Subject: Robot arm for our machine-tending cells

Hello,

We build CNC engraving machines, and our customers keep asking for an arm to load them and to hold parts against grinding and polishing wheels. Please design a floor-mounted six-axis industrial robot arm. We expect to build 200 a year.

It carries 6 kg at 1,435 mm, measured from the turning axis to the wrist centre. The centre of mass of tool and part lies up to 70 mm ahead of the tool face and 100 mm off its axis. Allow for speeding the load up at 1 g, so 120 N at the tool. One arm serves machines on three sides and needs at least 300° of swing. The three main axes should reach 130°/s and the wrist axes 250°/s. Repeatability should be ±0.1 mm. If the control fails, the first three axes must still be stopped mechanically.

Tools follow ISO 9409-1-40-4-M6 and need two air lines at 6 bar. Our plinths have four M16 threads on a 290 mm square and two 12 mm dowels 412 mm apart. The control cabinet exists: six 200 V three-phase servo amplifiers, 24 V for brakes and 5 V for encoders. The arm must plug into it, and must keep its position count with the power off.

There is grinding dust and coolant splash, so aim for IP54. The folded arm has to pass a 650 mm gap between machines. It may weigh 180 kg at most, because of our hoist.

The arm without its cabinet should cost us no more than CNY 60,000 to build. We have machining centres, but our boring heads stop at 120 mm diameter.

Regards,
Product manager, machine tending

## Design

**What the stretched arm asks of the shoulder**

The worst steady load is the arm held out level. With a 590 mm lower arm, a 680 mm forearm set 145 mm above the elbow axis, and the shoulder 150 mm ahead of the turning axis, the wrist reaches 150 + 590 + 695 = 1,435 mm. With the hand tilted, the load's centre is then at most 1.51 m from axis 2 and gives 6 × 9.81 × 1.51 = 89 N m. I estimate the links at 18, 16, 9 and 2.5 kg, at 0.29, 0.61, 1.06 and 1.32 m, which adds 273 N m. Axis 2 must hold about 360 N m.

A 1 kW servo of 3.18 N m on a 153:1 reducer gives 3.18 × 153 × 0.8 = 389 N m. That leaves 7 % in hand on an estimate, so doing without a spring balancer isn't settled. The motor's 4 N m brake does hold it, since 360 / 153 = 2.4 N m. Speeding the load up at 1 g needs 6.5 rad/s² on about 40 kg m², or 260 N m more. The total of 620 N m is within the 1,030 N m peak.

**One blade, with the motor on its axis**

The lower arm is a single blade on one side of the turret, and motor 2 sits on the other side, in line with its reducer. A fork would need a second blade and another bearing bored in line. Motor 2 could be folded beside the drum by a gear pair to save width. As it is, the arm measures about 540 mm from the cable conduit to the tail of the motor and passes the 650 mm gap, so the gear pair is not worth its cost.

Motor 3 sits in the elbow's barrel. Driving the elbow by a rod from the shoulder would take that motor's 3.7 kg off the elbow, or 3.7 × 9.81 × 0.59 = 21 N m. Axis 2 may yet need that relief, but the rod would bring more bearings and less travel.

**Reducers that keep ±0.1 mm**

One arc minute at axis 2 moves the load 0.44 mm. Planetary gearboxes with several minutes of play are therefore out. Axes 1 to 3 get cycloidal reducers and axes 4 to 6 strain-wave units, all with their own main bearings.

Axis 3 needs about 120 N m and has 245. A smaller motor would do there, but using the same 1 kW motor on axes 1, 2 and 3 gives one part to buy and stock. Axis 1 carries no weight. Speeding up at 1 g takes about 310 N m of its 980 peak.

**Fourteen lines through a turning joint**

The leads and hoses must survive 340° of swing. I put them up the middle, where they only twist. That calls for a hollow reducer with the motor beside it: a 25-tooth pinion drives a 100-tooth gear, module 1.5, ahead of a 32.5:1 unit. A motor on the axis would force the harness into an outside loop. The bundle is about 27 mm across, and the steel tube has a 42 mm bore.

The price is tooth play. 0.15 mm at 75 mm radius, divided by 32.5, is 0.1 mm at the tool when it approaches from both sides.

From the turret the lines for axes 3 to 6 and the two hoses run in a 34 mm conduit up the outside of the arm. One saddle holds it, so that it swings freely at both joints. At axis 4 the leads of motors 5 and 6 and the two hoses pass through a hollow reducer and an acetal sleeve.

**A wrist without bevel gears**

Motor 6 could sit in the forearm and drive through nested shafts and bevel gears. These need shimming, and axis 5 would then turn axis 6 with it. I put a 100 W motor in the wrist itself, in line with a flat 50:1 unit. Its leads lie in a loose coil round axis 5.

Motor 5 is the same type. On its own axis it would add 108 mm to the side of the fork, so it lies across the forearm and drives by a toothed belt.

The load's centre is at most √(198² + 100²) = 222 mm from axes 4 and 5, or 13 N m. With the hand's own weight that makes about 15 N m, against 43 and 22 rated. Axis 6 sees 5.9 N m against 11.

**Iron below, aluminium above**

At 200 a year, sand casting suits the five large pieces. Die-casting tools would not pay back. Milling the lower arm from solid would start from a 53 kg block for a piece of about 9 kg.

The base is grey iron. The turret, which takes the shoulder's moments, is ductile iron. The lower arm, elbow housing and forearm are A356, delivered heat treated to T6. In iron, the lower arm would gain about 15 kg and 15 × 9.81 × 0.29 = 43 N m, which takes axis 2 past its 389 N m. Casting asks for 1° of draft, walls of mostly 6 to 10 mm and 2 to 3 mm of stock on machined faces.

A356 is soft under screw heads. An M10 at 45 kN would press its seat with over 400 MPa, so hardened 28 mm washers bring that down to about 86. Eight such screws on a 100 mm circle hold 8 × 45 kN × 0.15 × 0.05 m = 2,700 N m by friction.

**Bores wider than the boring head**

Reducer 3 needs a 113 mm pilot. It is bored in one set-up with the pilot of its motor. At axis 2 the pilots are 160 and 132 mm and must line up, because the motor carries the reducer's input gear. These two are ground in line. Reducer 1 brings its own input, so its large pilots can be milled round with 0.1 mm of play.

**Stopping a runaway**

On axis 1 a 16 mm soft steel pin under a rubber cap meets a lug in the base at about 171°. The drive can push with 980 / 0.144 = 6.8 kN. The pin bends fully at about 9.4 kN (683 mm³ × 400 MPa / 29 mm), to spare the castings. That leaves 2.6 kN to take up the stretched arm's ½ × 52 × 2.58² = 173 J, which needs 67 mm of bending; the pin stands out only 36. It lifts out with its holder after two M10 screws. Axis 2 lands on rubber pads at 162.5° forward and 87° back. Axis 3 has a capped pin between two dogs.

**Keeping dust out and the count alive**

Covers over plugs, belts and electronics lie on gaskets, mostly 1 mm nitrile squeezed to 0.8. Lids are laser cut, and one side cover serves both sides of the forearm. Two cells on a board behind the connector plate keep the encoders' count. The plate draws out 150 mm on its leads, so the cells can be changed with the robot bolted down.

**Order of assembly**

Reducer 1 goes into the turret and the turret onto the base, then the cable tube, motor 1 and the shoulder drive. The lower arm follows. Elbow and forearm are built on the bench and bolted on. The harness is made in two halves that meet at plugs in the elbow, and the covers close last. Notches across the joints take a 4 mm key to set the zeros; axis 5 takes a pin.

**Check against the brief**

- 6 kg at 1,435 mm: the reach is met; the castings' stiffness is to be tested. That axis 2 carries the load isn't shown: it has only about 7 % in hand at full stretch, on estimated masses that leave out the harness. The masses must be worked out, and if they exceed it, a balancer added.
- 120 N at the tool: within the drives' peak torques, on the same estimates (axis 5: 2 × 15 = 30 of 43 N m); the castings' strength is to be tested.
- Holding parts against wheels: not shown. At full stretch axis 2 has 27 N m left, or 18 N of push; we need your pressing force.
- Swing: met, 340°. At the full ±170° the leads twist 170° over 0.47 m, or 362°/m, just over the 360 that torsion cable bears, so the loop must grow by 10 mm or the range shrink to ±169°. At the ±150° you ask for it is 319. Axis 4 reaches 350.
- Speeds: set at 148, 148, 170, 300, 300 and 550°/s. The motors then turn at 3,200 to 5,000 rpm, above their rated 3,000, so these speeds are for short moves and to be tested. At your 130 and 250°/s motors 2, 4 and 5 still pass 3,000, so their torque curves must be checked.
- Repeatability ±0.1 mm: to be tested. The pinion's play is the weak spot.
- Mechanical stops: provided on axes 1 to 3, but axis 1 misses if its motor keeps pushing: pin, holder and lug must be made stronger. The impacts on axes 2 and 3 are to be worked out, and all three tested at full speed. The pin of axis 3 is pressed into the arm and is harder to replace.
- Tool face: met at the bolt circle, the 25 mm recess, the pin hole and the 50 mm rim. The zero notch of axis 6 needs a disc 70 mm across, and a tool that centres on the rim wouldn't go over that. The rim therefore stands 6 mm in front of the disc, which is 2 mm thick.
- Plinth and air: met, with four holes for M16 on a 290 mm square, two 12 mm dowel holes 412 mm apart, and two hoses on 10 bar fittings.
- Cabinet: the voltages are met; the encoders' protocol is to be tested with its amplifiers.
- Position count with the power off: kept by the two cells; their life is to be tested.
- IP54: to be tested.
- 650 mm gap: met, about 540 mm.
- 180 kg: about 150 kg estimated, to be weighed.
- CNY 60,000: not costed; the parts must be priced before release. Shared motors, sand castings, laser-cut lids and the common side cover serve it.

design.py (build123d, millimetres) builds the pieces and their assembly, and ends with product, the parts list, where each made piece names the folder of its shop programs. Its other words: bodies: what moves as one, the first standing still; joins: how the copies of a body hold; joints: a tree, each at 0 in the pose drawn; couples: gears, screws, belts and cables; cables: drawn only; order: each copy with the way it comes from, and how far; show: about six seconds of the product at work; stands: false if it is held, hung or bolted down; mounted: what a wall, door or bench holds; yearly: how many are made in a year; spec: the ratings, loads, sizes and flows of such a product; drives: what moves each axis; tools: tool points with their payload. Part 1 of 5:

FILE: design.py
"""Six-axis floor robot, 6 kg at 1,435 mm. It reaches toward -Y; the lower arm lies on the -X side."""

import math
from collections import namedtuple
from functools import cache

from build123d import *


# ---------------------------------------------------------------- axes
SHOULDER_Y, SHOULDER_Z = -150, 450
ARM_LENGTH = 590
ELBOW_OFFSET = 145
FOREARM_LENGTH = 680
HAND_LENGTH = 128
ARM_LEAN = 11
WRIST_TILT = 25
FOOT_T, SPOT_FACE = 28, 1.5
ANCHOR, ANCHOR_WASHER = (16, 50), (17, 30, 3)

GROUND = Pos(0, 0, ANCHOR[1] - ANCHOR_WASHER[2] - FOOT_T + SPOT_FACE)  # the face that it is bolted to; the anchors end below it, at z = 0
ARM = GROUND * Pos(0, SHOULDER_Y, SHOULDER_Z) * Rot(-ARM_LEAN, 0, 0)
ELBOW = ARM * Pos(0, 0, ARM_LENGTH) * Rot(ARM_LEAN, 0, 0)
FOREARM = ELBOW * Pos(0, -FOREARM_LENGTH, ELBOW_OFFSET)
WRIST = FOREARM * Rot(WRIST_TILT, 0, 0)

# ---------------------------------------------------------------- shop standards
DRAFT = 1
STOCK = 3  # left on a casting where it is machined
LEAD = 0.5  # lead-in chamfer
PAD_CORNER = 10.5  # of a milled seat
SLIP = 0.03  # off a spigot's diameter
CLOSE, MOTOR_PLAY = 0.04, 0.02  # off the h7 spigots of reducers and motor plate, and of the motors, in H7 pilots
PILOT_PLAY = 0.1  # at the other pilots and spigots that are milled round
SLOT_RUN, SLOT_PLAY = 0.6, 0.02  # a dowel's room toward the pilot, and across
GASKET, GASKET_GAP = 1, 0.8  # as cut, and as squeezed
PITCH = {3: 0.5, 4: 0.7, 5: 0.8, 6: 1, 8: 1.25, 10: 1.5, 12: 1.75, 16: 2}
CLEAR = {3: 3.4, 4: 4.5, 5: 5.5, 6: 6.6, 8: 9, 10: 11, 16: 18}
HEAD = {3: (5.5, 2.5), 4: (7, 3), 5: (8.5, 4), 6: (10, 5), 8: (13, 6), 10: (16, 8), 12: (18, 10), 16: (24, 14)}  # ISO 4762: head, key
SUNK_HEAD = 2.24  # ISO 10642: head over thread
BUTTON_HEAD = {6: (10.5, 3.3, 4)}  # ISO 7380: head, its height, key
UP = (Align.CENTER, Align.CENTER, Align.MIN)
DOWN = (Align.CENTER, Align.CENTER, Align.MAX)
WAYS = {"+X": ((0, 1, 0), (1, 0, 0)), "-X": ((0, -1, 0), (-1, 0, 0)), "+Y": ((-1, 0, 0), (0, 1, 0)),
        "-Y": ((1, 0, 0), (0, -1, 0)), "+Z": ((1, 0, 0), (0, 0, 1)), "-Z": ((1, 0, 0), (0, 0, -1))}

# A machined round: sunk from a face, which looks out of the metal. lead: its chamfer; cast: the cored diameter.
Bore = namedtuple("Bore", "face d depth lead cast", defaults=(LEAD, 0))
# Tapped holes in a face. wall: the thickness, if they go through.
Taps = namedtuple("Taps", "face spots d depth wall pitch", defaults=(0, 0))
# Socket screws on a link: face is the tapped one, grip what they hold down on it.
Screws = namedtuple("Screws", "link face spots d length grip wall countersunk button", defaults=(0, False, False))
# A parallel pin on a link: it stands in the face as far as sunk.
Pin = namedtuple("Pin", "link face spot d length sunk")
# One of the two notches that line up at an axis's zero: open outward from r, at an angle.
Mark = namedtuple("Mark", "face r angle depth")
Clip = namedtuple("Clip", "d reach wall m width", defaults=(12,))
Gland = namedtuple("Gland", "m flats bore height stud")
Servo = namedtuple("Servo", "side flange pilot pilot_h pcd bolts m shaft shaft_l key stator brake encoder plug")
Reducer = namedtuple("Reducer", "flange_d flange_t body_d depth height out_d out_z pcd n m out_pcd out_n out_m bore")
# tooth: half its outline, along the belt and below the land; groove: the pulley's depth, floor radius, flank angle and tip radius.
Belt = namedtuple("Belt", "pitch teeth width small large land back tooth groove")


def face(x, y, z, way):
    return Plane((x, y, z), *WAYS[way])


def polar(r, angle):
    return r * math.cos(math.radians(angle)), r * math.sin(math.radians(angle))


def ring(pcd, count, start=0):
    return [polar(pcd / 2, start + 360 * k / count) for k in range(count)]


def grid(us, vs):
    return [(u, v) for u in us for v in vs]


def both(size):
    return -size, size


def turned_by(plane, angle):
    return Plane(plane.location * Rot(0, 0, angle))


def round_by(plane, r, angle):
    """On a drum of that radius, whose axis is the plane's X; the angle rises from the plane's normal."""
    return Plane(plane.location * Rot(-angle, 0, 0) * Pos(0, 0, r))


def reversed_at(plane, distance=0):
    """The plane at that distance, looking back."""
    return Plane(plane.location * Pos(0, 0, distance) * Rot(180, 0, 0))


def pitch_radius(belt, teeth):
    return belt.pitch * teeth / (2 * math.pi)


def centre_distance(belt):
    step = pitch_radius(belt, belt.large) - pitch_radius(belt, belt.small)
    half = belt.pitch * (belt.teeth - (belt.small + belt.large) / 2) / 4
    return half + math.sqrt(half**2 - step**2 / 2)


# ---------------------------------------------------------------- bought drives, at catalogue sizes
SERVO_80 = Servo(80, 8, 70, 3, 90, 4, 6, 19, 35, 6, 101, 38, 27, 13)
SERVO_60 = Servo(60, 6, 50, 3, 70, 4, 4, 14, 30, 5, 62, 36, 26, 11)
SERVO_40 = Servo(40, 5, 30, 2.5, 46, 2, 4, 8, 25, 3, 50, 34, 24, 7)
REDUCER_1 = Reducer(222, 22, 182, 20, 40, 160, 48, 204, 12, 8, 120, 8, 10, 56)
REDUCER_2 = Reducer(190, 24, 160, 32, 36, 140, 44, 175, 12, 8, 100, 8, 10, 0)
REDUCER_3 = Reducer(133, 20, 113, 24, 31, 94, 38, 123, 12, 5, 68, 8, 8, 0)
REDUCER_4 = Reducer(115, 9, 90, 27.5, 17, 76, 21, 102, 12, 4, 57, 12, 4, 29)
REDUCER_5 = Reducer(79, -7, 63, 14.5, 15, 50, 22.5, 71, 6, 4, 32, 6, 4, 0)  # a housed cup unit, 37 long; its flange is on the input side
REDUCER_6 = Reducer(62, 24.5, 62, 0, 24.5, 49, 26.5, 56, 8, 3, 17, 6, 4, 0)
RATIO = {1: 32.5, 2: 153, 3: 126, 4: 80, 5: 80, 6: 50}
BELT_4 = Belt(5, 70, 9, 30, 36, 0.57, 1.17, ((0.58, 1.94), (1.07, 1.61), (1.44, 0.97), (1.8, 0)), (2.16, 1.6, 5, 0.48))  # HTD 5M
BELT_5 = Belt(3, 158, 9, 24, 30, 0.38, 0.8, ((0.35, 1.15), (0.88, 0.55), (1.1, 0)), (1.28, 0.96, 7, 0.3))  # HTD 3M
PULLEY_L = 12
MODULE, GEAR_TEETH, PINION_TEETH, BACKLASH = 1.5, 100, 25, 0.15  # axis 1
GEAR_CENTRES = MODULE * (GEAR_TEETH + PINION_TEETH) / 2
CONDUIT_D, CONDUIT_M, FITTING_L, FITTING_BEND = 34, 32, 38, 28
STOP_PIN_D, STOP_CAP, STOP_GRIP = 16, (28, 27), 24  # the stops of axes 1 and 3: a soft steel pin that bends in a runaway, under a rubber cap
STOP_SEAT_D = STOP_PIN_D - 0.02  # reamed to a press fit for the ISO 2338 m6 pin, which nothing else holds
SEAL_1, SEAL_2, SEAL_3 = (50, 72, 8), (35, 52, 7), (35, 72, 10)  # shaft, bore, width
BEARING = (25, 37, 7)  # 6805
CORD = 2  # O-rings
GREASE_WAY, WAY_RING = 8, 12  # through the outputs of reducers 1 to 3, and the O-ring round its mouth
ZERO_KEY, ZERO_RUN = 4, 14  # the key or pin that sets an axis's zero, and how far its notch runs out

# ---------------------------------------------------------------- base
FOOT, FOOT_CORNER = 358, 36
ANCHOR_SPOTS = grid(both(145), both(145))
LUG_X, LUG_R, DOWEL_D = 188, 46, 12
DOWEL_SPOTS = grid(both(LUG_X + 18), [0])
BARREL_R, BASE_TOP, BASE_WALL = 174, 202, 8
BOX_W, BOX_BACK, BOX_LOW, BOX_TOP = 180, 287, 10, 190
BOX_MID = (BOX_LOW + BOX_TOP) / 2
BOX_WINDOW = (124, 120)
BASE_DECK, BASE_DECK_T = 180, 10
BASE_SEAT, BASE_UNDER, PILOT_DEPTH = 182, 166, 4
STOP_R, STOP_LUG = 144, (16, 52)  # where the stop of axis 1 runs, and the lug in front that it meets
BASE_CLIP = Clip(25, 20, 2.3, 5)
BASE_POSTS = face(6, 120, 136, "-Z")  # for the harness clip and the earth strap
DRAIN_1_R, DRAIN_1_DROP, DRAIN_1_L = 70, 8, 106  # the used grease of axis 1 leaves under the reducer
DRAIN_1 = Plane(Pos(-BARREL_R - 1, 0, 163) * Rot(0, -6, 0) * face(0, 0, 0, "-X").location)
WEEP = Bore(Plane(Rot(0, 0, 135) * face(BARREL_R + 1, 0, BASE_DECK + 2, "+X").location), 8, 15)  # what gets in under the turret runs off the deck to the outside
PANEL_SEAT = face(0, BOX_BACK, BOX_MID, "+Y")
PANEL, PANEL_DRAW = PANEL_SEAT.offset(GASKET_GAP), 150  # it is drawn out so far on its leads, to wire it and to change the cells
PANEL_SIZE, PANEL_T = (160, 156), 4
SOCKET_SPOTS, SOCKET_HOLE, SOCKET_FLANGE = grid(both(36), [32]), 41, 51  # shell size 28
INLET_SPOTS, INLET_HOLE = grid([0], (18, 46)), 12.5
BOARD, BOARD_T, BOARD_CORNER, BOARD_V, STANDOFF_L = (112, 50), 1.6, 2, -30, 10
BOARD_HOLES, CELL_SPOTS = grid(both(51), both(20)), grid([-17.5], (-14.5, 3.5))
HOLDER_HOLES = [(x + side * 23.2, y - side * 6) for x, y in CELL_SPOTS for side in (-1, 1)]

# ---------------------------------------------------------------- turret
TURRET_R, TURRET_LOW, DECK, TURRET_WALL = 175, 204, 273, 8
DRUM_R, DRUM_FAR, DRUM_NEAR = 108, -104, 68
BRACKET_X, PEDESTAL_BACK, WEB_T = (-101, 66), -60, 10
WEB_KNEE, WEB_FOOT, FAR_WEB_BACK = (-8, 484), 52, 27
DOME_R, DOME_TOP, GEAR_ROOM_D, GEAR_ROOM_TOP = 92, 311, 166, 302
COLLAR, COLLAR_D = face(0, 0, DOME_TOP + 16, "+Z"), 82  # stands round the cable tube's mouth
TUBE_LID_D, TUBE_LID_T = 78, 3
TUBE_LID, COLLAR_CUT = COLLAR.offset(GASKET_GAP), COLLAR_D - 1
BIG_GLAND, ROLL_GLAND = Gland(40, 45, 29, 36, 9), Gland(25, 28, 18.5, 24, 9)  # they grip the lines that twist in axes 1 and 4
GLAND_NUT = 5
MOTOR_1_XY, MOTOR_1_Z = polar(GEAR_CENTRES, 36 * 360 / GEAR_TEETH), 337  # on a tooth of the centre gear
MOTOR_1_PAD = 94
PINION_ROOM_D, PINION_ROOM_LOW = 56, 262
JUNCTION_X, JUNCTION_Z, JUNCTION = 132, 306, (68, 64, 28)
TOWER_X, TOWER_Y, TOWER_CHIN = -236, (-43, 118), 286  # leads the harness out, and its top stops the arm
TOWER_MOUTH = face(-203, 78, TOWER_CHIN - 7, "-Z")
TOWER_HATCH = turned_by(face(TOWER_X - 2, 60, 327, "-X"), 90)  # a hand hole over the mouth
LANDINGS = (162.5, -87)  # the arm's lean where its pads land, past each end of its range
FRONT_LAND, FRONT_LAND_CUT = (160, 226), (186, 220)  # from and to along the arm; distance and direction of its outer face
LAND_X, LAND_WALL = -103, 12  # the land is sunk into the skirt as far as this, and backed inside
HOLDER_SEAT, HOLDER, HOLDER_CORNER = face(0, STOP_R, DECK + 6, "+Z"), (106, 42, 12), 11  # the stop of axis 1 lifts out of the deck with its holder
HOLDER_WINDOW, HOLDER_SPIGOT, HOLDER_NOSE = (60, 34, 20), 5, (32, 57)  # the window passes a bent pin
SIGHT, SIGHT_SIZE = face(0, TURRET_R, TURRET_LOW, "-Z"), (48, 44, 8)  # a notch in the skirt, too low for a finger, shows the pin
EYE_SEATS, EYE_SEAT_D, EYE_WALL = [face(-205, -10, 371, "+Z"), face(112, 78, DECK + 6, "+Z")], 32, 24
TOWER_FITTING = turned_by(TOWER_MOUTH, 90)  # its outlet looks forward
PORT = face(0, -TURRET_R - 3, 297, "-Y")
MARK_W, MARK_TOP, MARK_PROUD = 42, 248, 7
SEAT_1 = face(0, 0, BASE_SEAT + REDUCER_1.out_z, "-Z")
OUTPUT_1 = turned_by(SEAT_1, 22.5)  # its grease way lies over the base's drain
SEAT_2 = face(-66, SHOULDER_Y, SHOULDER_Z, "-X")
DRUM_WALL_X = (-16, -6)  # parts the grease from the motor
DRUM_END = face(DRUM_NEAR, SHOULDER_Y, SHOULDER_Z, "+X")
MOTOR_1 = face(*MOTOR_1_XY, MOTOR_1_Z, "+Z")
PLATE_D, PLATE_T, PLATE_BOSS_D, PLATE_H, PLATE_SPIGOT = 172, 12, 116, 20, 132
PLATE_PCD, MOTOR_2_CLOCK = 152, -22.5
GEAR_Z, GEAR_W, GEAR_WEB, GEAR_BORE, GEAR_PCD, PINION_W, PINION_L, PINION_HUB = 281, 15, 8, 62, 74, 18, 54, 32
TUBE_1_BORE, TUBE_1_FLANGE, TUBE_1_TOP, TUBE_1_COLLAR, TUBE_1_RING = 42, (82, 6), 316, 30, 24
GLAND_SPOTS, JUNCTION_WALL, JUNCTION_LID_T = grid(both(15), both(17)), 5, 4
JUNCTION_SEAT = face(JUNCTION_X, 0, JUNCTION_Z, "+Z")
JUNCTION_BOX = JUNCTION_SEAT.offset(GASKET_GAP)
JUNCTION_LID = JUNCTION_BOX.offset(JUNCTION[2] + GASKET_GAP)
WELL, WELL_SIZE, TERMINALS = JUNCTION_SEAT.offset(-28), (52, 52), (40, 42, 18)  # the terminals stand in a well under the box
LEDGE, LEDGE_W = JUNCTION_BOX.offset(12), 8.5  # inside the box, bare, for its earth screw
FEED_RIB, FEED_ANGLE = 32, -40  # ribs lead from the risers to the heavy seats of both reducers
WEB_WINDOW = face(BRACKET_X[1], 0, DOME_TOP + 18, "+X"), (44, 30)  # lets the feed of motor 2 through

# ---------------------------------------------------------------- lower arm, from axis 2 along Z
ARM_NEAR, ARM_FAR, ARM_HUB_X, ARM_PARTING = -106, -206, -154, -114
ARM_W, ARM_WALL, ARM_EDGE = 142, 8, 14
ARM_RAMPS = ((5, 70), (515, 588))
ARM_WEB_X, ARM_FLOOR_X = -128, -120
ARM_POCKET_R = (95, 61)
ARM_WASHERS = {2: (10.5, 28, 4), 3: (8.4, 23, 4)}  # DIN 6340, under the screws into the reducers
ARM_WINDOW, ARM_LID, ARM_LID_T = (72, 170), (100, 200), 3
ARM_LID_FACE = face(ARM_FAR - 2, 0, 248, "-X")
SADDLE_SEAT = face(ARM_FAR - 12, 0, 380, "-X")  # the conduit swings free below it and above it
SADDLE_SPAN, SADDLE_W, POST_D = 52, 24, 14
BUFFER_SEAT = face(ARM_NEAR + 8, 0, 489, "+X")
BUFFER_PAD = (76, 48)
PAD, PAD_RAMP, PAD_Z, PAD_X = (124, 36, 20), 14, 205, (-129, -135)  # in front and behind
PAD_SPOTS = grid(both(54), [0])  # in its ramps, clear of the face that strikes
PAD_BUSH = (8, 12, 6)  # shank, flange, length: the screws clamp steel, not rubber

# ---------------------------------------------------------------- elbow, from axis 3
TUBE_R, TUBE_FAR, TUBE_NEAR, TUBE_END = 75, -103, 108, 194
EGG_R, LOBE_R, LOBE_RISE = 74.5, 58, 97
NOSE_Y, EGG_FRONT, EGG_BACK, EGG_END, ELBOW_WALL = -168, -111, 92, 117, 7
NECK = (84, 116)
GUSSET_T, GUSSET_TOP = 24, -146
CROWN_D, CROWN = 64, face(0, -8, ELBOW_OFFSET + 166, "+Z")
DOG_T, DOG_X = 30, -92
DOGS = ((12, 108, -48), (140, 103, -60))  # angle above the forward direction, reach and inner end: one for each end of axis 3
ELBOW_MOUTH = face(-80, 8, ELBOW_OFFSET + 48, "-X")
SEAT_3 = face(-72, 0, 0, "-X")
MOTOR_3 = face(-10, 0, 0, "+X")
MOTOR_3_WALL = 16
HUB_3_END = SERVO_80.shaft_l + 4  # the input gear's hub runs on past its keyway, and shuts it off from the grease
SEAT_4 = face(0, NOSE_Y, ELBOW_OFFSET, "-Y")
SHELF = face(0, -72, ELBOW_OFFSET + centre_distance(BELT_4), "+Y")  # carries motor 4
SHELF_T, SHELF_GAP, SHELF_SPAN, SLIDE_4, SLIDE_T = 12, 64, (-30, 18), (88, 64), 4
BELT_4_Y = -91
PLUG_SEAT = face(0, 60, ELBOW_OFFSET, "+Y")  # the forearm's leads and hoses are gripped here, and unplug under the cover
PLUG_PLATE_R, PLUG_PLATE_TOP, PLUG_PLATE_T = 57, 23, 3
COUPLERS, COUPLER_L, CODE_RIB = ((15, 10), (12, 7)), 24, (2.5, 1.5)  # one housing for power and another for encoders
CODINGS = {5: -2, 6: 2}  # where the rib of each axis stands
COUPLER_SPOTS = {(axis, which): (u, v) for axis, u in zip(CODINGS, both(41)) for which, v in enumerate((9, -8))}
UNION_SPOTS = grid(both(24), [-24])
EGG_JOINT = face(0, EGG_BACK, ELBOW_OFFSET, "+Y")
TUBE_JOINT = face(TUBE_NEAR, 0, 0, "+X")
COVER_WALL, COVER_EAR, NOTCH_W = 4, 8, 8

# ---------------------------------------------------------------- forearm, from the wrist centre
FORE_R, FORE_HALF, FORE_WALL = 47, 55, 6
FORE_SPAN, ROOT_Y, ROOT_T, ROOT_D = 386, 475, 12, 2 * EGG_R
NECK_D, ROOT_BORE, ROOT_SPIGOT = 92, 76, 100
FORK_HALF, FORK_DEPTH = 32, 110
CHEEK_SEAT_X, CHEEK_POCKET = 47, ((FORK_HALF + 9, FORE_HALF + 25), (50, FORK_DEPTH - 2), both(31))
MOTOR_5, MOTOR_5_WALL = face(49, centre_distance(BELT_5), 0, "+X"), 10
MOTOR_5_WINDOW, SLIDE_5_RECESS, SLIDE_5 = (62, 46), (98, 54), (90, 48)
FORE_ROOM_Y, FORE_WINDOW_H, FORE_PAD_END = (FORK_DEPTH + 7, 402), 56, 256
BELT_5_X = CHEEK_SEAT_X + REDUCER_5.depth + 1 + PULLEY_L / 2
SIDE_COVER_R, SIDE_COVER_H = 46, 24
SIDE_SPOTS = grid((-167, 0, 167), both(41.5))
HATCH, HATCH_FACE = (52, 74, 5), face(0, 330, FORE_R + 2, "+Z")
FORE_CLIP, COIL_CLIP, CLIP_LEGS = Clip(15, 12.5, 1, 4), Clip(10.5, 10, 1, 3, 8), 2
CLIP_SEAT = turned_by(face(MOTOR_5.origin.X - MOTOR_5_WALL, 152, -18, "-X"), -90)  # ahead of motor 5, where the twist of axis 4 ends
COIL_SEAT = turned_by(face(-FORE_HALF, FORK_DEPTH + 3, 26, "-X"), -90)  # where the coil round axis 5 begins
AIR_FACE, AIR_SPOTS, AIR_PAD = face(0, 197, FORE_R + 4, "+Z"), grid(both(30), [0]), (84, 26)
SEAT_5 = face(CHEEK_SEAT_X, 0, 0, "-X")

# ---------------------------------------------------------------- wrist, from its centre
WRIST_HALF, WRIST_R, WRIST_BACK, WRIST_FRONT, WRIST_ROUND = 30, 33, 42, -81, -40
CHANNEL_HALF, CHANNEL_FRONT, CHANNEL_FLOOR, CHANNEL_CORNER, TUNNEL = 24.5, -28, -23, 6.5, 44
CHANNEL_NEAR = SERVO_40.side / 2 + 0.5  # the wall that reducer 5 is sunk into lies close to motor 6
SPACER_SEAT, SPACER = turned_by(face(-8, 36, CHANNEL_FLOOR, "+Z"), 180), (3.2, 6, 18)  # carries the clip at the coil's other end
FOAM, FOAM_GAP, FOLD_R, HOOD_COLLAR = 1.5, 1, 3, 6  # the hood's gasket as cut and as squeezed, the edge that it folds round, and the stops at the screws
HOOD_FRONT, HOOD_BACK, HOOD_TOP, HOOD_HALF, HOOD_WALL = -38, 62, 52, 29, 2.5
HAND_D, HAND_L, HAND_WALL, HAND_SOCKET = 76, 37, 7, (72, 2)
SEAT_6 = face(0, WRIST_FRONT - HAND_WALL, 0, "-Y")
FLANGE_D, FLANGE_T, SCREWS_6_START = 70, 8, 22.5
TOOL_PCD, TOOL_RIM, TOOL_RECESS, RECESS_DEPTH, TOOL_PIN = 40, (50, 6), 25, 6.2, 6  # ISO 9409-1-40-4-M6; the rim stands in front of the disc with the zero notch
ZERO_5_SPOT, ZERO_5_DEPTH = (36, -28), 8  # a pin goes through the belt-side cheek into the wrist when the hand is straight
BUSH_WALL, BUSH_BARB = 1.2, 0.7
TRUNNION_PILOT, TRUNNION_D, TRUNNION_T, TRUNNION_BORE, BEARING_X = 44, 60, 3, 19, -42


# ---------------------------------------------------------------- seats and bores
BASE_PILOT = Bore(face(0, 0, BASE_SEAT + PILOT_DEPTH, "+Z"), REDUCER_1.out_d + PILOT_PLAY, PILOT_DEPTH)
BASE_UNDERSIDE, BASE_BOSS_D = face(0, 0, BASE_UNDER, "-Z"), (174, 146)
TUBE_1_HOLE = REDUCER_1.bore + 1.5  # clears the tube and its O-ring: the reducer's bore alone centres the tube
TUBE_1_SEAT = Bore(BASE_UNDERSIDE, TUBE_1_HOLE, BASE_SEAT - BASE_UNDER, LEAD, TUBE_1_HOLE - 2 * STOCK)
ANCHOR_SEAT = face(0, 0, FOOT_T - SPOT_FACE, "+Z")
GEAR_RING_D = 232
PILOT_1 = Bore(SEAT_1, REDUCER_1.body_d + PILOT_PLAY, REDUCER_1.depth + 4, 1, REDUCER_1.body_d - 2 * STOCK)
MOTOR_1_PILOT = Bore(MOTOR_1, SERVO_80.pilot, SERVO_80.pilot_h + 0.75 * CORD, LEAD, PINION_ROOM_D)  # the spigot squeezes an O-ring on its floor
SEAL_1_SEAT = Bore(face(0, 0, GEAR_ROOM_TOP, "-Z"), SEAL_1[1], SEAL_1[2], LEAD, SEAL_1[0] + 8)
DRUM_MOUTH = Bore(face(DRUM_FAR, SHOULDER_Y, SHOULDER_Z, "-X"), REDUCER_2.flange_d + 3, SEAT_2.origin.X - DRUM_FAR, LEAD, REDUCER_2.flange_d - 3)
PILOT_2 = Bore(SEAT_2, REDUCER_2.body_d, 28, 1, REDUCER_2.body_d - 2 * STOCK)
SEAL_2_SEAT = Bore(face(DRUM_WALL_X[0] - 2, SHOULDER_Y, SHOULDER_Z, "-X"), SEAL_2[1], SEAL_2[2], LEAD, SEAL_2[0] + 7)
DATUM_2 = Bore(SEAL_2_SEAT.face, SEAL_2_SEAT.cast + 4, DRUM_WALL_X[1] - SEAL_2_SEAT.face.origin.X, 0, SEAL_2_SEAT.cast)  # carries the reducer's axis over to the motor's side
PLATE_PILOT = Bore(DRUM_END, PLATE_SPIGOT, 16, LEAD, PLATE_SPIGOT - 2 * STOCK)
ARM_PILOTS = [Bore(face(ARM_NEAR, 0, z, "+X"), unit.out_d + PILOT_PLAY, PILOT_DEPTH) for z, unit in ((0, REDUCER_2), (ARM_LENGTH, REDUCER_3))]
ARM_WEBS = [(face(ARM_WEB_X, 0, z, "-X"), unit.out_pcd + ARM_WASHERS[axis][1] + 4) for axis, z, unit in ((2, 0, REDUCER_2), (3, ARM_LENGTH, REDUCER_3))]
TUBE_MOUTH = Bore(face(TUBE_FAR, 0, 0, "-X"), REDUCER_3.flange_d + 2, SEAT_3.origin.X - TUBE_FAR, LEAD, REDUCER_3.flange_d - 4)
PILOT_3 = Bore(SEAT_3, REDUCER_3.body_d, REDUCER_3.depth + 2, 1, REDUCER_3.body_d - 2 * STOCK)
MOTOR_3_PAD, TUBE_THROAT = 112, 122
MOTOR_3_PILOT = Bore(MOTOR_3, SERVO_80.pilot, MOTOR_3_WALL, LEAD, SERVO_80.pilot - 2 * STOCK)
SEAL_3_SEAT = Bore(reversed_at(MOTOR_3, -MOTOR_3_WALL), SEAL_3[1], SEAL_3[2], LEAD, MOTOR_3_PILOT.cast)
PILOT_4 = Bore(SEAT_4, REDUCER_4.body_d, 14, LEAD, REDUCER_4.body_d - 2 * STOCK)
CHEEKS = [face(side * FORE_HALF, 0, 0, way) for side, way in ((1, "+X"), (-1, "-X"))]
CHEEK_RECESSES = [Bore(cheek, REDUCER_5.flange_d + 1, FORE_HALF - CHEEK_SEAT_X, LEAD, REDUCER_5.body_d - 2 * STOCK) for cheek in CHEEKS]
CHEEK_PILOTS = [Bore(cheek.offset(CHEEK_SEAT_X - FORE_HALF), REDUCER_5.body_d, CHEEK_SEAT_X - FORK_HALF, LEAD, REDUCER_5.body_d - 2 * STOCK) for cheek in CHEEKS]
ROOT, ROOT_COLLAR = face(0, ROOT_Y, 0, "+Y"), 104
HATCH_WINDOW = (28, 50)
WRIST_PILOT = Bore(face(WRIST_HALF, 0, 0, "+X"), REDUCER_5.out_d, WRIST_HALF - CHEEK_SEAT_X + REDUCER_5.out_z)
TRUNNION_SEAT = Bore(face(-WRIST_HALF, 0, 0, "-X"), TRUNNION_PILOT, WRIST_HALF - CHANNEL_HALF)
WRIST_FACE = face(0, WRIST_FRONT, 0, "-Y")
RING = SEAT_4.offset(2)  # rear edge of the output ring
RING_H, RING_WEB = FOREARM_LENGTH - ROOT_Y + RING.origin.Y, 8
SLEEVE_D, SLEEVE_BORE, SLEEVE_L, SLEEVE_FLANGE = 27, 22, 122, (46, 4)
INPUT_4_D, INPUT_4_Z, INPUT_4_PCD = 42, -33.5, 35.5  # the hollow input shaft's end
PULLEY_4_WEB = 5
SHELF_POCKET, SHELF_CUT, SHELF_CUT_R = Plane(SHELF.location * Pos(0, -11, 0)), (SLIDE_4[0] + 3, 120), 40
SADDLE_PAD = (SADDLE_SPAN + POST_D + 4, SADDLE_W + 6)
TURRET_PADS = {"reducer 1": (SEAT_1, GEAR_RING_D + 4), "motor 1": (MOTOR_1, (SERVO_80.side + 3, SERVO_80.side + 3)),
               "junction": (JUNCTION_SEAT, (JUNCTION[0] + 6, JUNCTION[1] + 8)), "drum": (DRUM_MOUTH.face, 2 * DRUM_R + 4),
               "seal 2": (SEAL_2_SEAT.face, SEAL_2[1] + 24), "plate": (DRUM_END, PLATE_D + 8), "tower": (TOWER_MOUTH, CONDUIT_M + 18), "port": (PORT, 28),
               "well": (WELL, (WELL_SIZE[0] - 3, WELL_SIZE[1] - 3)), "hatch": (TOWER_HATCH, (HATCH[0] + 10, HATCH[1] + 10)), "stop": (HOLDER_SEAT, (HOLDER[0] + 10, HOLDER[1] + 5)),
               **{f"eye {k + 1}": (seat, EYE_SEAT_D + 4) for k, seat in enumerate(EYE_SEATS)}}
ARM_PADS = {"hub 2": (ARM_WEBS[0][0], ARM_WEBS[0][1] + 4), "hub 3": (ARM_WEBS[1][0], ARM_WEBS[1][1] + 4), "lid": (ARM_LID_FACE, (ARM_LID[0] + 8, ARM_LID[1] + 8)),
            "buffer": (BUFFER_SEAT, (BUFFER_PAD[0] + 4, BUFFER_PAD[1] + 4)), "saddle": (SADDLE_SEAT, (SADDLE_PAD[0] + 8, SADDLE_PAD[1] + 8))}

# ---------------------------------------------------------------- where the motors sit: shaft along Z, sockets toward X
MOTOR_2 = turned_by(DRUM_END.offset(PLATE_H), MOTOR_2_CLOCK)
SERVO_AT = {1: reversed_at(turned_by(MOTOR_1, -90)), 2: reversed_at(MOTOR_2), 3: reversed_at(turned_by(MOTOR_3, 90)),
            4: reversed_at(turned_by(SHELF, -90), SLIDE_T), 5: MOTOR_5, 6: turned_by(WRIST_FACE, 90)}
SERVO_OF = {1: SERVO_80, 2: SERVO_80, 3: SERVO_80, 4: SERVO_60, 5: SERVO_40, 6: SERVO_40}
REDUCER_OF = {1: REDUCER_1, 2: REDUCER_2, 3: REDUCER_3, 4: REDUCER_4, 5: REDUCER_5, 6: REDUCER_6}
SERVO_ON = {1: "turret", 2: "turret", 3: "elbow", 4: "elbow", 5: "forearm", 6: "wrist"}
LINKS = {"base": GROUND, "turret": GROUND, "centre gear": GROUND, "rotor 1": GROUND, "rotor 2": GROUND, "arm": ARM, "elbow": ELBOW, "rotor 3": ELBOW,
         "pulley 4": ELBOW, "forearm": FOREARM, "wrist": WRIST, "rotor 6": WRIST, "flange": WRIST}
RING_ON_FOREARM = Plane(FOREARM.inverse() * ELBOW * RING.location)
PAD_SEATS = [Plane(Pos(x, side * (ARM_W / 2 - (ARM_PARTING - x) * math.tan(math.radians(DRAFT))), PAD_Z)
                   * Rot(0, 0, side * DRAFT) * turned_by(face(0, 0, 0, way), 90).location) for x, side, way in zip(PAD_X, (-1, 1), ("-Y", "+Y"))]
LANDS = [Plane(Pos(0, SHOULDER_Y, SHOULDER_Z) * Rot(lean, 0, 0) * face(0, side * (ARM_W / 2 + PAD[2]), 0, way).location) for lean, side, way in zip(LANDINGS, (-1, 1), ("+Y", "-Y"))]
SIDE_COVER_SEATS = [Plane(Pos(0, FORE_SPAN / 2, 0) * cheek.location) for cheek in CHEEKS]
EGG_NOTCHES = [(polar(EGG_R - 5, a), a) for a in (8, 172, 270)] + [((polar(LOBE_R - 5, a)[0], LOBE_RISE + polar(LOBE_R - 5, a)[1]), a) for a in (10, 90, 170)]
SIDE_NOTCHES = [(spot, math.copysign(90, spot[1])) for spot in SIDE_SPOTS]
FLUTES = [(polar(TUBE_R - 7, a), a) for a in range(30, 360, 60)]


# ---------------------------------------------------------------- screws
def case_screws(link, seat, unit, length, start=0, wall=0):
    return Screws(link, seat, ring(unit.pcd, unit.n, start), unit.m, length, abs(unit.flange_t), wall)


def output_screws(link, output, unit, length, grip):
    return Screws(link, output, ring(unit.out_pcd, unit.out_n), unit.out_m, length, grip)


def motor_screws(axis, length, wall=0):
    servo = SERVO_OF[axis]
    return Screws(SERVO_ON[axis], reversed_at(SERVO_AT[axis]), ring(servo.pcd, servo.bolts, -45), servo.m, length, servo.flange, wall)


END_SCREW, END_WASHER, SEAL_WASHER = (6, 16, 6), (6.6, 25, 4), (6.7, 11, 1)  # at the DIN 332 threads of the motor shafts
END_WASHER_6 = (3.2, 9.5, 1.5)  # holds the wave generator of axis 6 against its shoulder
TAG_T, LOCK_WASHER = 1, (4.3, 8, 0.5)  # of the earth wires
EARTH_GRIP = TAG_T + LOCK_WASHER[2]
ARM_WEB_T = ARM_NEAR - PILOT_DEPTH - ARM_WEB_X
HATCH_SPOTS = grid(both(20), both(31))
ON_PANEL = PANEL.offset(PANEL_T)
BOARD_PLANE = Plane(reversed_at(PANEL, -STANDOFF_L).location * Pos(0, -BOARD_V, 0))
SCREWS = {
    "gear": Screws("centre gear", face(0, 0, GEAR_Z, "+Z"), ring(GEAR_PCD, 6), 5, 16, GEAR_WEB),
    "case 1": case_screws("turret", SEAT_1, REDUCER_1, 35),
    "output 1": output_screws("base", OUTPUT_1.offset(REDUCER_1.out_z), REDUCER_1, 30, BASE_SEAT - BASE_UNDER),
    "tube": Screws("base", BASE_UNDERSIDE, ring(70, 4, 45), 5, 16, TUBE_1_FLANGE[1], BASE_SEAT - BASE_UNDER),
    "input 1": Screws("rotor 1", SERVO_AT[1].offset(SERVO_80.shaft_l), [(0, 0)], END_SCREW[0], 40, SERVO_80.pilot_h + 1 + PINION_L + END_WASHER[2] - SERVO_80.shaft_l),
    **{f"input {axis}": Screws(f"rotor {axis}", SERVO_AT[axis].offset(SERVO_80.shaft_l), [(0, 0)], *END_SCREW) for axis in (2, 3)},
    "input 6": Screws("rotor 6", SERVO_AT[6].offset(SERVO_40.shaft_l), [(0, 0)], 3, 8, END_WASHER_6[2] + 0.5),
    "tube lid": Screws("turret", COLLAR, ring(68, 3, 60), 4, 12, GASKET_GAP + TUBE_LID_T + LOCK_WASHER[2]),
    "holder": Screws("turret", HOLDER_SEAT, grid(both(42), [-2]), 10, 25, HOLDER[2], HOLDER_SEAT.origin.Z - DECK + TURRET_WALL),
    "tower hatch": Screws("turret", TOWER_HATCH, HATCH_SPOTS, 4, 12, HATCH[2] + GASKET_GAP, TURRET_WALL + 2),
    "motor 1": motor_screws(1, 16),
    "terminals": Screws("turret", WELL, grid([0], both(13)), 4, 10, 4),
    "junction": Screws("turret", JUNCTION_SEAT, grid(both(28), both(26)), 4, 40, JUNCTION[2] + JUNCTION_LID_T + 2 * GASKET_GAP),
    "box earth": Screws("turret", LEDGE, [(JUNCTION[0] / 2 - JUNCTION_WALL - LEDGE_W / 2, 0)], 4, 8, EARTH_GRIP),
    "lid earth": Screws("turret", reversed_at(JUNCTION_LID), [(0, 0)], 4, 6, EARTH_GRIP, JUNCTION_LID_T),
    "case 2": case_screws("turret", SEAT_2, REDUCER_2, 35),
    "plate": Screws("turret", DRUM_END, ring(PLATE_PCD, 6, 30), 8, 20, PLATE_T - 8, PLATE_PILOT.depth),
    "motor 2": motor_screws(2, 20, PLATE_H + 5),
    "output 2": output_screws("arm", face(ARM_NEAR - PILOT_DEPTH, 0, 0, "-X"), REDUCER_2, 35, ARM_WEB_T + ARM_WASHERS[2][2]),
    "output 3": output_screws("arm", face(ARM_NEAR - PILOT_DEPTH, 0, ARM_LENGTH, "-X"), REDUCER_3, 35, ARM_WEB_T + ARM_WASHERS[3][2]),
    "front pad": Screws("arm", PAD_SEATS[0], PAD_SPOTS, 6, 16, PAD_BUSH[2], 14, button=True),  # low heads leave the pads their stroke
    "rear pad": Screws("arm", PAD_SEATS[1], PAD_SPOTS, 6, 16, PAD_BUSH[2], 14, button=True),
    "saddle": Screws("arm", SADDLE_SEAT, grid(both(SADDLE_SPAN / 2), [0]), 5, 12, 1.5),
    "base clip": Screws("base", BASE_POSTS, [(SADDLE_SPAN / 2, 0)], BASE_CLIP.m, 12, CLIP_LEGS),
    "base earth": Screws("base", BASE_POSTS, [(-SADDLE_SPAN / 2, 0)], 4, 10, EARTH_GRIP),
    "arm lid": Screws("arm", ARM_LID_FACE, grid(both(43), (-78, 0, 78)), 4, 12, ARM_LID_T, ARM_WALL + 2),
    "case 3": case_screws("elbow", SEAT_3, REDUCER_3, 30),
    "motor 3": motor_screws(3, 16),  # blind, since grease lies behind the wall
    "motor cover": Screws("elbow", TUBE_JOINT, [spot for spot, _ in FLUTES], 4, 16, COVER_EAR + GASKET_GAP),
    "pulley 4": Screws("pulley 4", reversed_at(SEAT_4, INPUT_4_Z), ring(INPUT_4_PCD, 6), 3, 10, PULLEY_4_WEB),
    "case 4": case_screws("elbow", SEAT_4, REDUCER_4, 20, wall=PILOT_4.depth),
    "motor 4": motor_screws(4, 10, SLIDE_T),
    "slide 4": Screws("elbow", SHELF, grid(both(38), (-16, 8)), 4, 12, SLIDE_T, SHELF_T),
    "plug plate": Screws("elbow", PLUG_SEAT, grid(both(12), [-44]), 4, 10, PLUG_PLATE_T, 12),
    "elbow cover": Screws("elbow", EGG_JOINT, [spot for spot, _ in EGG_NOTCHES], 4, 16, COVER_EAR + GASKET_GAP),
    "output 4": output_screws("forearm", RING_ON_FOREARM.offset(REDUCER_4.out_z - 2), REDUCER_4, 16, RING_WEB),
    "sleeve": Screws("forearm", RING_ON_FOREARM.offset(REDUCER_4.out_z - 2 + RING_WEB), ring(37, 3), 3, 10, SLEEVE_FLANGE[1], RING_WEB),
    "root": Screws("forearm", reversed_at(ROOT), ring(136, 8, 22.5), 6, 20, ROOT_T),
    "case 5": case_screws("forearm", CHEEK_PILOTS[0].face, REDUCER_5, 16, wall=CHEEK_PILOTS[0].depth),
    "carrier": case_screws("forearm", CHEEK_PILOTS[1].face, REDUCER_5, 16, wall=CHEEK_PILOTS[1].depth),
    "output 5": output_screws("wrist", SEAT_5.offset(REDUCER_5.out_z), REDUCER_5, 10, WRIST_HALF - WRIST_PILOT.depth - CHANNEL_NEAR)._replace(countersunk=True),
    "trunnion": Screws("wrist", TRUNNION_SEAT.face, ring(53, 4, 45), 3, 8, TRUNNION_T, TRUNNION_SEAT.depth),
    "motor 5": motor_screws(5, 10, SLIDE_T),
    "slide 5": Screws("forearm", MOTOR_5, grid(both(38), both(15)), 4, 12, SLIDE_T, MOTOR_5_WALL),
    "near cover": Screws("forearm", SIDE_COVER_SEATS[0], SIDE_SPOTS, 4, 16, COVER_EAR + GASKET_GAP),
    "far cover": Screws("forearm", SIDE_COVER_SEATS[1], SIDE_SPOTS, 4, 16, COVER_EAR + GASKET_GAP),
    "clip": Screws("forearm", CLIP_SEAT, [(0, 0)], FORE_CLIP.m, 10, CLIP_LEGS, MOTOR_5_WALL),
    "coil clip": Screws("forearm", COIL_SEAT, [(0, 0)], COIL_CLIP.m, 8, CLIP_LEGS),
    "wrist clip": Screws("wrist", SPACER_SEAT, [(0, 0)], COIL_CLIP.m, 25, SPACER[2] + CLIP_LEGS),
    "hatch": Screws("forearm", HATCH_FACE, HATCH_SPOTS, 4, 12, HATCH[2] + GASKET_GAP, FORE_WALL + 2),
    "case 6": Screws("wrist", WRIST_FACE, ring(REDUCER_6.pcd, REDUCER_6.n, SCREWS_6_START), 3, 40, HAND_WALL + REDUCER_6.flange_t),
    "motor 6": motor_screws(6, 10, HAND_WALL),
    "output 6": output_screws("flange", SEAT_6.offset(REDUCER_6.out_z), REDUCER_6, 8, 3),
    "hood top": Screws("wrist", face(0, HOOD_FRONT + 5, WRIST_R, "+Z"), grid(both(14), [0]), 3, 10, 4, WRIST_R - TUNNEL / 2),
    "hood back": Screws("wrist", face(0, WRIST_BACK, CHANNEL_FLOOR - 5, "+Y"), grid(both(14), [0]), 3, 10, 4),
    "sockets": Screws("base", ON_PANEL, [(u + a, v + b) for u, v in SOCKET_SPOTS for a, b in grid(both(20), both(20))], 3, 6, 3, PANEL_T),
    "standoffs": Screws("base", PANEL, [(u, v + BOARD_V) for u, v in BOARD_HOLES], 3, 8, PANEL_T),
    "earth": Screws("base", reversed_at(PANEL), grid(both(10), [-2]), 4, 6, EARTH_GRIP, PANEL_T),
    "board": Screws("base", BOARD_PLANE, BOARD_HOLES, 3, 6, BOARD_T),
    "panel": Screws("base", PANEL_SEAT, grid(both(72), (-68, 0, 68)), 5, 12, PANEL_T + GASKET_GAP),
}
BRIGHT = ((4, 8), (4, 12), (4, 40), (6, 20))  # these sizes have a zinc flake coat; the others are black
DOWELS = {axis: Pin(SCREWS[f"output {axis}"].link, SCREWS[f"output {axis}"].face, polar(r, angle), *size)  # clock each link on its reducer
          for axis, r, angle, size in ((1, 60, 22.5, (8, 20, 10)), (2, 60, 22.5, (8, 20, 10)), (3, 40, 22.5, (6, 12, 6)),
                                       (4, 33.5, 15, (4, 10, 6)), (5, 19, 90, (4, 10, 6)), (6, TOOL_PCD / 2, 90, (TOOL_PIN, 12, 6)))}
STOP_1_SEAT, STOP_1_SUNK = reversed_at(HOLDER_SEAT, -HOLDER_NOSE[1]), 34
PINS = {**{f"output {axis}": pin for axis, pin in DOWELS.items()}, "root": Pin("forearm", reversed_at(ROOT), polar(68, 0), 6, 12, 6),
        "stop 1": Pin("turret", STOP_1_SEAT, (0, 0), STOP_PIN_D, 70, STOP_1_SUNK), "stop 3": Pin("arm", BUFFER_SEAT, (0, 0), STOP_PIN_D, 50, 50 - STOP_GRIP)}
MARKS = {"base": Mark(face(0, 0, BASE_TOP, "+Z"), BARREL_R - 1, -90, 8), "turret": Mark(face(0, 0, TURRET_LOW, "-Z"), BARREL_R - 1, 90, 8),  # axis 1, in front
         "drum": Mark(DRUM_MOUTH.face, DRUM_R - 4, 0, 6), "arm hub": Mark(ARM_PILOTS[0].face, DRUM_R - 4, 180, 6),  # axis 2, the arm upright
         "arm top": Mark(ARM_PILOTS[1].face, TUBE_R - 7, 0, 5), "barrel": Mark(TUBE_MOUTH.face, TUBE_R - 7, 180, 5),  # axis 3, the forearm square to it
         "nose": Mark(SEAT_4, EGG_R - 1.5, 90, 6), "ring": Mark(face(0, 0, 0, "-Z"), EGG_R - 1.5, -90, 6),  # axis 4, on top
         "hand": Mark(face(0, 0, HAND_L, "+Z"), FLANGE_D / 2, 30, 16), "flange": Mark(face(0, 0, 0, "-Z"), FLANGE_D / 2, -30, 14)}  # axis 6
DRAIN_D = 6.6  # holes through which the castings are clamped for milling; the arm's drain its pockets, the others are plugged
LIMIT_ANGLES, LIMIT_BOSS = (30, 150, 210, 330), 32  # between the ribs of the base's deck
BASE_HOLDS = (face(0, 0, BASE_DECK, "+Z"), [polar(104, a) for a in LIMIT_ANGLES], BASE_DECK_T + 4)
LIMIT_TAPS = Taps(BASE_HOLDS[0], [polar(STOP_R, a) for a in LIMIT_ANGLES], 16, 20)  # a cap screw put in here, through the stop's window, ends the swing at 50 or 110
TURRET_HOLDS = (face(0, 0, DECK + 5, "+Z"), [polar(r, a) for r, a in ((142, 48), (142, 60), (151, 120), (142, 212))], 18)
ARM_DRAINS = (face(ARM_NEAR, 0, 0, "+X"), grid(both(80), [0]) + grid(both(56), [ARM_LENGTH]), 21)
PORT_TAP = Taps(PORT, [(0, 0)], 10, 11, 0, 1)
PORT_DEPTH = 102
DRUM_SKIN, BARREL_SKIN = (face(-27, SHOULDER_Y, SHOULDER_Z, "+Y"), DRUM_R + 0.5), (face(-38, 0, 0, "+Y"), TUBE_R + 0.4)
NIPPLE_TAPS = {1: Taps(face(24, 62, DOME_TOP, "+Z"), [(0, 0)], 6, 9, 9), 2: Taps(round_by(*DRUM_SKIN, -10), [(0, 0)], 6, 10, 10),
               3: Taps(round_by(*BARREL_SKIN, 0), [(0, 0)], 6, 9, 23)}  # grease goes in here
OUTLET_TAPS = {1: Taps(DRAIN_1, [(0, 0)], 10, 11, 0, 1),  # and out here, once it has crossed the reducer
               **{axis: Taps(web, [(0, 0)], 10, 11, ARM_WEB_T, 1) for axis, (web, _) in zip((2, 3), ARM_WEBS)}}
WAY_SPOTS = {1: polar(DRAIN_1_R, 157.5), 2: (0, 0), 3: (0, 0)}
MOUTH_TAPS = [Taps(mouth, [(0, 0)], CONDUIT_M, wall, wall, 1.5) for mouth, wall in ((TOWER_MOUTH, 15), (ELBOW_MOUTH, 24))]
LIFT_TAPS = [Taps(seat, [(0, 0)], 12, EYE_WALL, EYE_WALL) for seat in EYE_SEATS]  # two DIN 580 eyes carry the folded robot
EYE_TAP = Taps(CROWN, [(0, 0)], 8, 13)  # a third steadies it, or lifts the upper arm alone

AIR_TAP = Taps(AIR_FACE, AIR_SPOTS, 10, 12, 12, 1)
JACK_TAP = Taps(face(0, 0, PLATE_T, "+Z"), ring(PLATE_PCD, 2), 6, PLATE_T, PLATE_T)  # screws in these push the motor plate off
GLAND_TAP = Taps(face(0, 0, JUNCTION_LID_T, "+Z"), GLAND_SPOTS, 12, JUNCTION_LID_T, JUNCTION_LID_T, 1.5)
FEED_TAP = Taps(face(-JUNCTION[0] / 2, 0, 15, "-X"), grid(both(11), [0]), 12, JUNCTION_WALL, JUNCTION_WALL, 1.5)
FLANGE_H = HAND_LENGTH + SEAT_6.origin.Y - REDUCER_6.out_z
TOOL_TAP = Taps(face(0, 0, FLANGE_H, "+Z"), ring(TOOL_PCD, 4, 45), 6, FLANGE_H, FLANGE_H)


def taps_for(name, on=None):
    """The tapped holes of a set of screws; on: the plane that the tapped piece stands on."""
    s = SCREWS[name]
    plane = Plane(on.location.inverse() * s.face.location) if on else s.face
    return Taps(plane, s.spots, s.d, s.wall or math.ceil(s.length - s.grip + 2 * PITCH[s.d]), s.wall)


def pitch_of(taps):
    return taps.pitch or PITCH[taps.d]


def drilled_depth(taps):
    """To the shoulder of the tapping drill."""
    return taps.wall or taps.depth + 2 * pitch_of(taps)


# ---------------------------------------------------------------- shapes that the pieces share
def lathe(outline):
    """A solid of revolution about Z, from (radius, z) corners."""
    with BuildPart() as body:
        with BuildSketch(Plane.XZ):
            Polygon(*outline, align=None)
        revolve(axis=Axis.Z)
    return body.part


def block(xs, ys, zs, radius=0, along=None):
    """A box between limits, with all edges rounded or those along one axis."""
    with BuildPart() as box:
        with Locations((sum(xs) / 2, sum(ys) / 2, sum(zs) / 2)):
            Box(abs(xs[1] - xs[0]), abs(ys[1] - ys[0]), abs(zs[1] - zs[0]))
        if radius:
            fillet(box.edges().filter_by(along) if along else box.edges(), radius)
    return box.part


def rod(plane, d, start, end, radius=0):
    """A round bar along a plane's normal."""
    with BuildPart() as bar:
        with BuildSketch(plane.offset(min(start, end))):
            Circle(d / 2)
        extrude(amount=abs(end - start))
        if radius:
            fillet(bar.edges().filter_by(GeomType.CIRCLE), radius)
    return bar.part


def slab(plane, size, corner, start, end, taper=0):
    """A rounded rectangle along a plane's normal."""
    with BuildPart() as plate:
        with BuildSketch(plane.offset(start)):
            RectangleRounded(*size[:2], corner)
        extrude(amount=abs(end - start), dir=plane.z_dir * (end - start), taper=taper)
    return plate.part


def drafted(outline, far, near):
    """An outline in the parting plane YZ, drawn out to both sides with draft."""
    with BuildPart() as body:
        extrude(Plane.YZ * outline, amount=near, dir=(1, 0, 0), taper=DRAFT)
        extrude(Plane.YZ * outline, amount=-far, dir=(-1, 0, 0), taper=DRAFT)
    return body.part


def spindle(plane, r, far, near, radius=0):
    """A barrel along a plane's normal, widest in that plane and drafted to both ends."""
    lean = math.tan(math.radians(DRAFT))
    with BuildPart() as barrel:
        add(plane * lathe([(0, far), (r + far * lean, far), (r, 0), (r - near * lean, near), (0, near)]))
        if radius:
            ends = barrel.edges().filter_by(GeomType.CIRCLE).group_by(Axis(plane.origin, plane.z_dir))
            fillet(ends[0] + ends[-1], radius)
    return barrel.part


def boss(plane, d, height, radius=2):
    """A drafted round boss that ends in a plane."""
    with BuildPart() as cone:
        with Locations(plane):
            Cone(d / 2 + height * math.tan(math.radians(2 * DRAFT)), d / 2, height, align=DOWN)
        fillet(cone.edges().filter_by(GeomType.CIRCLE).sort_by(SortBy.RADIUS)[0], radius)
    return cone.part


def post_rib(plane, height):
    """Two posts and a web."""
    with BuildPart() as rib:
        with BuildSketch(plane.offset(STOCK - 1)) as section:
            Rectangle(SADDLE_SPAN, POST_D / 2)
            with GridLocations(SADDLE_SPAN, 0, 2, 1):
                Circle(POST_D / 2)
            fillet(section.vertices().filter_by(lambda v: abs(v.Y) > 1), 3)
        extrude(amount=-height - STOCK + 1)
    return rib.part


def egg(inset=0):
    """The elbow drum's section, about axis 4."""
    low, high = EGG_R - inset, LOBE_R - inset
    angle = math.degrees(math.asin((EGG_R - LOBE_R) / LOBE_RISE))
    (u0, v0), (u1, v1) = polar(low, angle), polar(high, angle)
    with BuildSketch() as section:
        with BuildLine():
            ThreePointArc((-u0, v0), (0, -low), (u0, v0))
            Line((u0, v0), (u1, LOBE_RISE + v1))
            ThreePointArc((u1, LOBE_RISE + v1), (0, LOBE_RISE + high), (-u1, LOBE_RISE + v1))
            Line((-u1, LOBE_RISE + v1), (-u0, v0))
        make_face()
    return section.sketch


def broken(outline, edge=LEAD):
    """A turned outline, counter-clockwise, with its outside corners chamfered; a third number gives a corner its own chamfer."""
    corners = []
    for k, (r, z, *own) in enumerate(outline):
        here, before, after = Vector(r, z), Vector(outline[k - 1][:2]), Vector(outline[(k + 1) % len(outline)][:2])
        back, on, size = (before - here).normalized(), (after - here).normalized(), own[0] if own else edge
        cut = r > 0 and size and on.cross(back).Z > 0.9
        corners += [(p.X, p.Y) for p in ((here + back * size, here + on * size) if cut else (here,))]
    return corners


def bored(*bores):
    """The room that bores take, with their lead-ins."""
    return [b.face * lathe([(0, -b.depth), (b.d / 2, -b.depth), *([(b.d / 2, -b.lead)] if b.lead else []), (b.d / 2 + b.lead, 0), (b.d / 2 + b.lead, 1), (0, 1)]) for b in bores]


def drilled(plane, spots, d, depth, above=0):
    return [plane * Pos(*spot) * lathe([(0, -depth), (d / 2, -depth), (d / 2, above), (0, above)]) for spot in spots]


def pointed(plane, d, depth, tip=0.3):
    """A hole that ends in the drill's point."""
    return plane * lathe([(0, -depth - tip * d), (d / 2, -depth), (d / 2, 0), (0, 0)])


def drains(plane, spots, depth):
    return drilled(plane, spots, DRAIN_D, depth, 1)


def tapped(*sets):
    """Threads at their major diameter; a blind one ends in its tapping drill."""
    holes = []
    for t in sets:
        core, end = (t.d - pitch_of(t)) / 2, drilled_depth(t)
        if t.depth >= end:
            outline = [(0, -end - 2.5), (t.d / 2, -end - 2.5)]
        else:
            outline = [(0, -end - (2 if t.wall else 0.36 * core)), (core, -end - (2 if t.wall else 0)), (core, -t.depth), (t.d / 2, -t.depth)]
        hole = lathe([*outline, (t.d / 2, 0.5), (0, 0.5)])
        holes += [t.face * Pos(*spot) * hole for spot in t.spots]
    return holes


def cleared(name, on=None, depth=None):
    """The clearance holes of a set of screws, through what they hold down."""
    t, s = taps_for(name, on), SCREWS[name]
    return drilled(t.face, t.spots, CLEAR[s.d], 1, depth or s.grip + 1)


def faced(plane, size):
    """The stock that is milled off a round or rectangular pad."""
    return slab(plane, size, PAD_CORNER, 0, STOCK + 2) if isinstance(size, tuple) else rod(plane, size, 0, STOCK + 2)


def notches(places, width, floor, top, taper=0, run=0):
    """Open slots, each from its spot outward; for a screw's head they run twice their width."""
    run = run or 2 * width
    with BuildPart() as slots:
        with BuildSketch(Plane.XY.offset(floor)):
            for spot, angle in places:
                with Locations(Pos(*spot) * Rot(0, 0, angle) * Pos(run / 2, 0)):
                    SlotCenterToCenter(run, width)
        extrude(amount=top - floor, taper=-taper)
    return slots.part


def mark_place(mark):
    return polar(mark.r, mark.angle), mark.angle


def marked(*names):
    """The room of zero notches."""
    return [MARKS[name].face * notches([mark_place(MARKS[name])], ZERO_KEY, -MARKS[name].depth, 0.5, run=ZERO_RUN) for name in names]


def pin_hole(name, above=0, below=0, on=None):
    """A pin's reamed hole, from the face that it stands in; on: the plane that the piece stands on."""
    pin = PINS[name]
    return drilled(Plane(on.location.inverse() * pin.face.location) if on else pin.face, [pin.spot], pin.d, below, above)


def pin_slot(name, length, on=None):
    """A dowel's slot, which points at the pilot: the pilot centres the piece, and the dowel only clocks it."""
    pin = PINS[name]
    with BuildPart() as slot:
        with BuildSketch(Plane(on.location.inverse() * pin.face.location) if on else pin.face):
            with Locations(pin.spot):
                SlotCenterToCenter(SLOT_RUN, pin.d + SLOT_PLAY, rotation=math.degrees(math.atan2(pin.spot[1], pin.spot[0])))
        extrude(amount=length)
    return [slot.part]


def tooth_gaps(teeth):
    """The gaps between involute teeth of 20 degrees; the first tooth is centred on X."""
    pitch_r, pressure = MODULE * teeth / 2, math.radians(20)
    base_r, radii = pitch_r * math.cos(pressure), (pitch_r - 1.25 * MODULE, pitch_r, pitch_r + 1.1 * MODULE)

    def flank(r, side):
        a = math.acos(min(base_r / r, 1))
        tooth = (math.pi * MODULE - BACKLASH) / (4 * pitch_r) + math.tan(pressure) - pressure - math.tan(a) + a
        return polar(r, side * (180 / teeth - math.degrees(tooth)))

    left, right = ([flank(r, side) for r in radii] for side in (1, -1))
    with BuildSketch() as gap:
        with BuildLine():
            ThreePointArc(*right)
            Line(right[-1], left[-1])
            ThreePointArc(*left[::-1])
            Line(left[0], right[0])
        make_face()
    with BuildSketch() as gaps:
        with PolarLocations(0, teeth, 180 / teeth):
            add(gap.sketch)
    return gaps.sketch


def key_top(servo):
    return servo.shaft / 2 + 0.4 * servo.key


def keyed_bore(servo, start, end):
    """A hub's bore for a motor shaft, with its DIN 6885 keyway toward X."""
    with BuildPart() as hole:
        add(rod(Plane.XY, servo.shaft, start, end))
        add(block((0, key_top(servo) + 0.3), both(servo.key / 2), (start, end)))
    return hole.part


def groove_of(belt, teeth):
    """One side of a groove that opens toward X: its floor, both ends of its flank, and where the tip's round meets the rim."""
    (depth, floor_r, flare, tip_r), rim = belt.groove, pitch_radius(belt, teeth) - belt.land
    centre, along, across = Vector(rim - depth + floor_r, 0), Vector(polar(1, flare)), Vector(polar(1, flare + 90))
    start = centre + across * (floor_r + tip_r)
    tip = start + along * (math.sqrt((rim - tip_r) ** 2 - start.dot(across) ** 2) - start.dot(along))
    return [(p.X, p.Y) for p in (Vector(rim - depth, 0), centre + across * floor_r, tip - across * tip_r, tip.normalized() * rim)]


def grooves(belt, teeth):
    """The tooth gaps of a pulley."""
    (floor, low, high, rim), tip_r = groove_of(belt, teeth), belt.groove[3]
    with BuildSketch() as gap:
        with BuildLine():
            Line(low, high)
            RadiusArc(high, rim, -tip_r)
            Polyline(rim, (rim[0] + 1, rim[1]), (rim[0] + 1, 0))
            mirror(about=Plane.XZ)
            ThreePointArc(low, floor, (low[0], -low[1]))
        make_face()
    with BuildSketch() as gaps:
        with PolarLocations(0, teeth):
            add(gap.sketch)
    return gaps.sketch


def seams(builder):
    """The edges along which the last feature met the body."""
    return builder.edges(Select.NEW)


# ---------------------------------------------------------------- the castings' outsides, with their stock
@cache
def base_skin():
    lean = math.tan(math.radians(DRAFT))
    with BuildPart() as upper:
        with BuildSketch(Plane.XY.offset(-STOCK)):
            with Locations((0, (BOX_BACK + STOCK) / 2 + 1)):
                RectangleRounded(BOX_W + 4, BOX_BACK + STOCK + 4, 12)
        extrude(amount=BOX_TOP + STOCK, taper=DRAFT)
        fillet(upper.edges().group_by(Axis.Z)[-1], 7)
        add(lathe([(0, -STOCK), (BARREL_R + BASE_TOP * lean, -STOCK), (BARREL_R, BASE_TOP + STOCK), (0, BASE_TOP + STOCK)]))
        fillet(seams(upper).filter_by(lambda e: e.center().Z > 0), 5)
    with BuildPart() as skin:
        with BuildSketch(Plane.XY.offset(-STOCK)) as foot:
            Rectangle(FOOT + 10, FOOT + 10)
            chamfer(foot.vertices(), FOOT_CORNER)
            fillet(foot.vertices(), 8)
            SlotCenterToCenter(2 * LUG_X, 2 * LUG_R)
        extrude(amount=FOOT_T + STOCK, taper=2 * DRAFT)
        fillet(skin.edges().group_by(Axis.Z)[-1], 2)
        add(upper.part)
        fillet(seams(skin).filter_by(lambda e: e.center().Z > FOOT_T - 0.1 and e.center().Y < FOOT / 2 - 12), 3)
        add(block(both(BOX_W), (FOOT / 2 + 8, BOX_BACK + 20), (-20, BOX_LOW)), mode=Mode.SUBTRACT)
        split(bisect_by=PANEL_SEAT.offset(STOCK), keep=Keep.BOTTOM)
    return skin.part
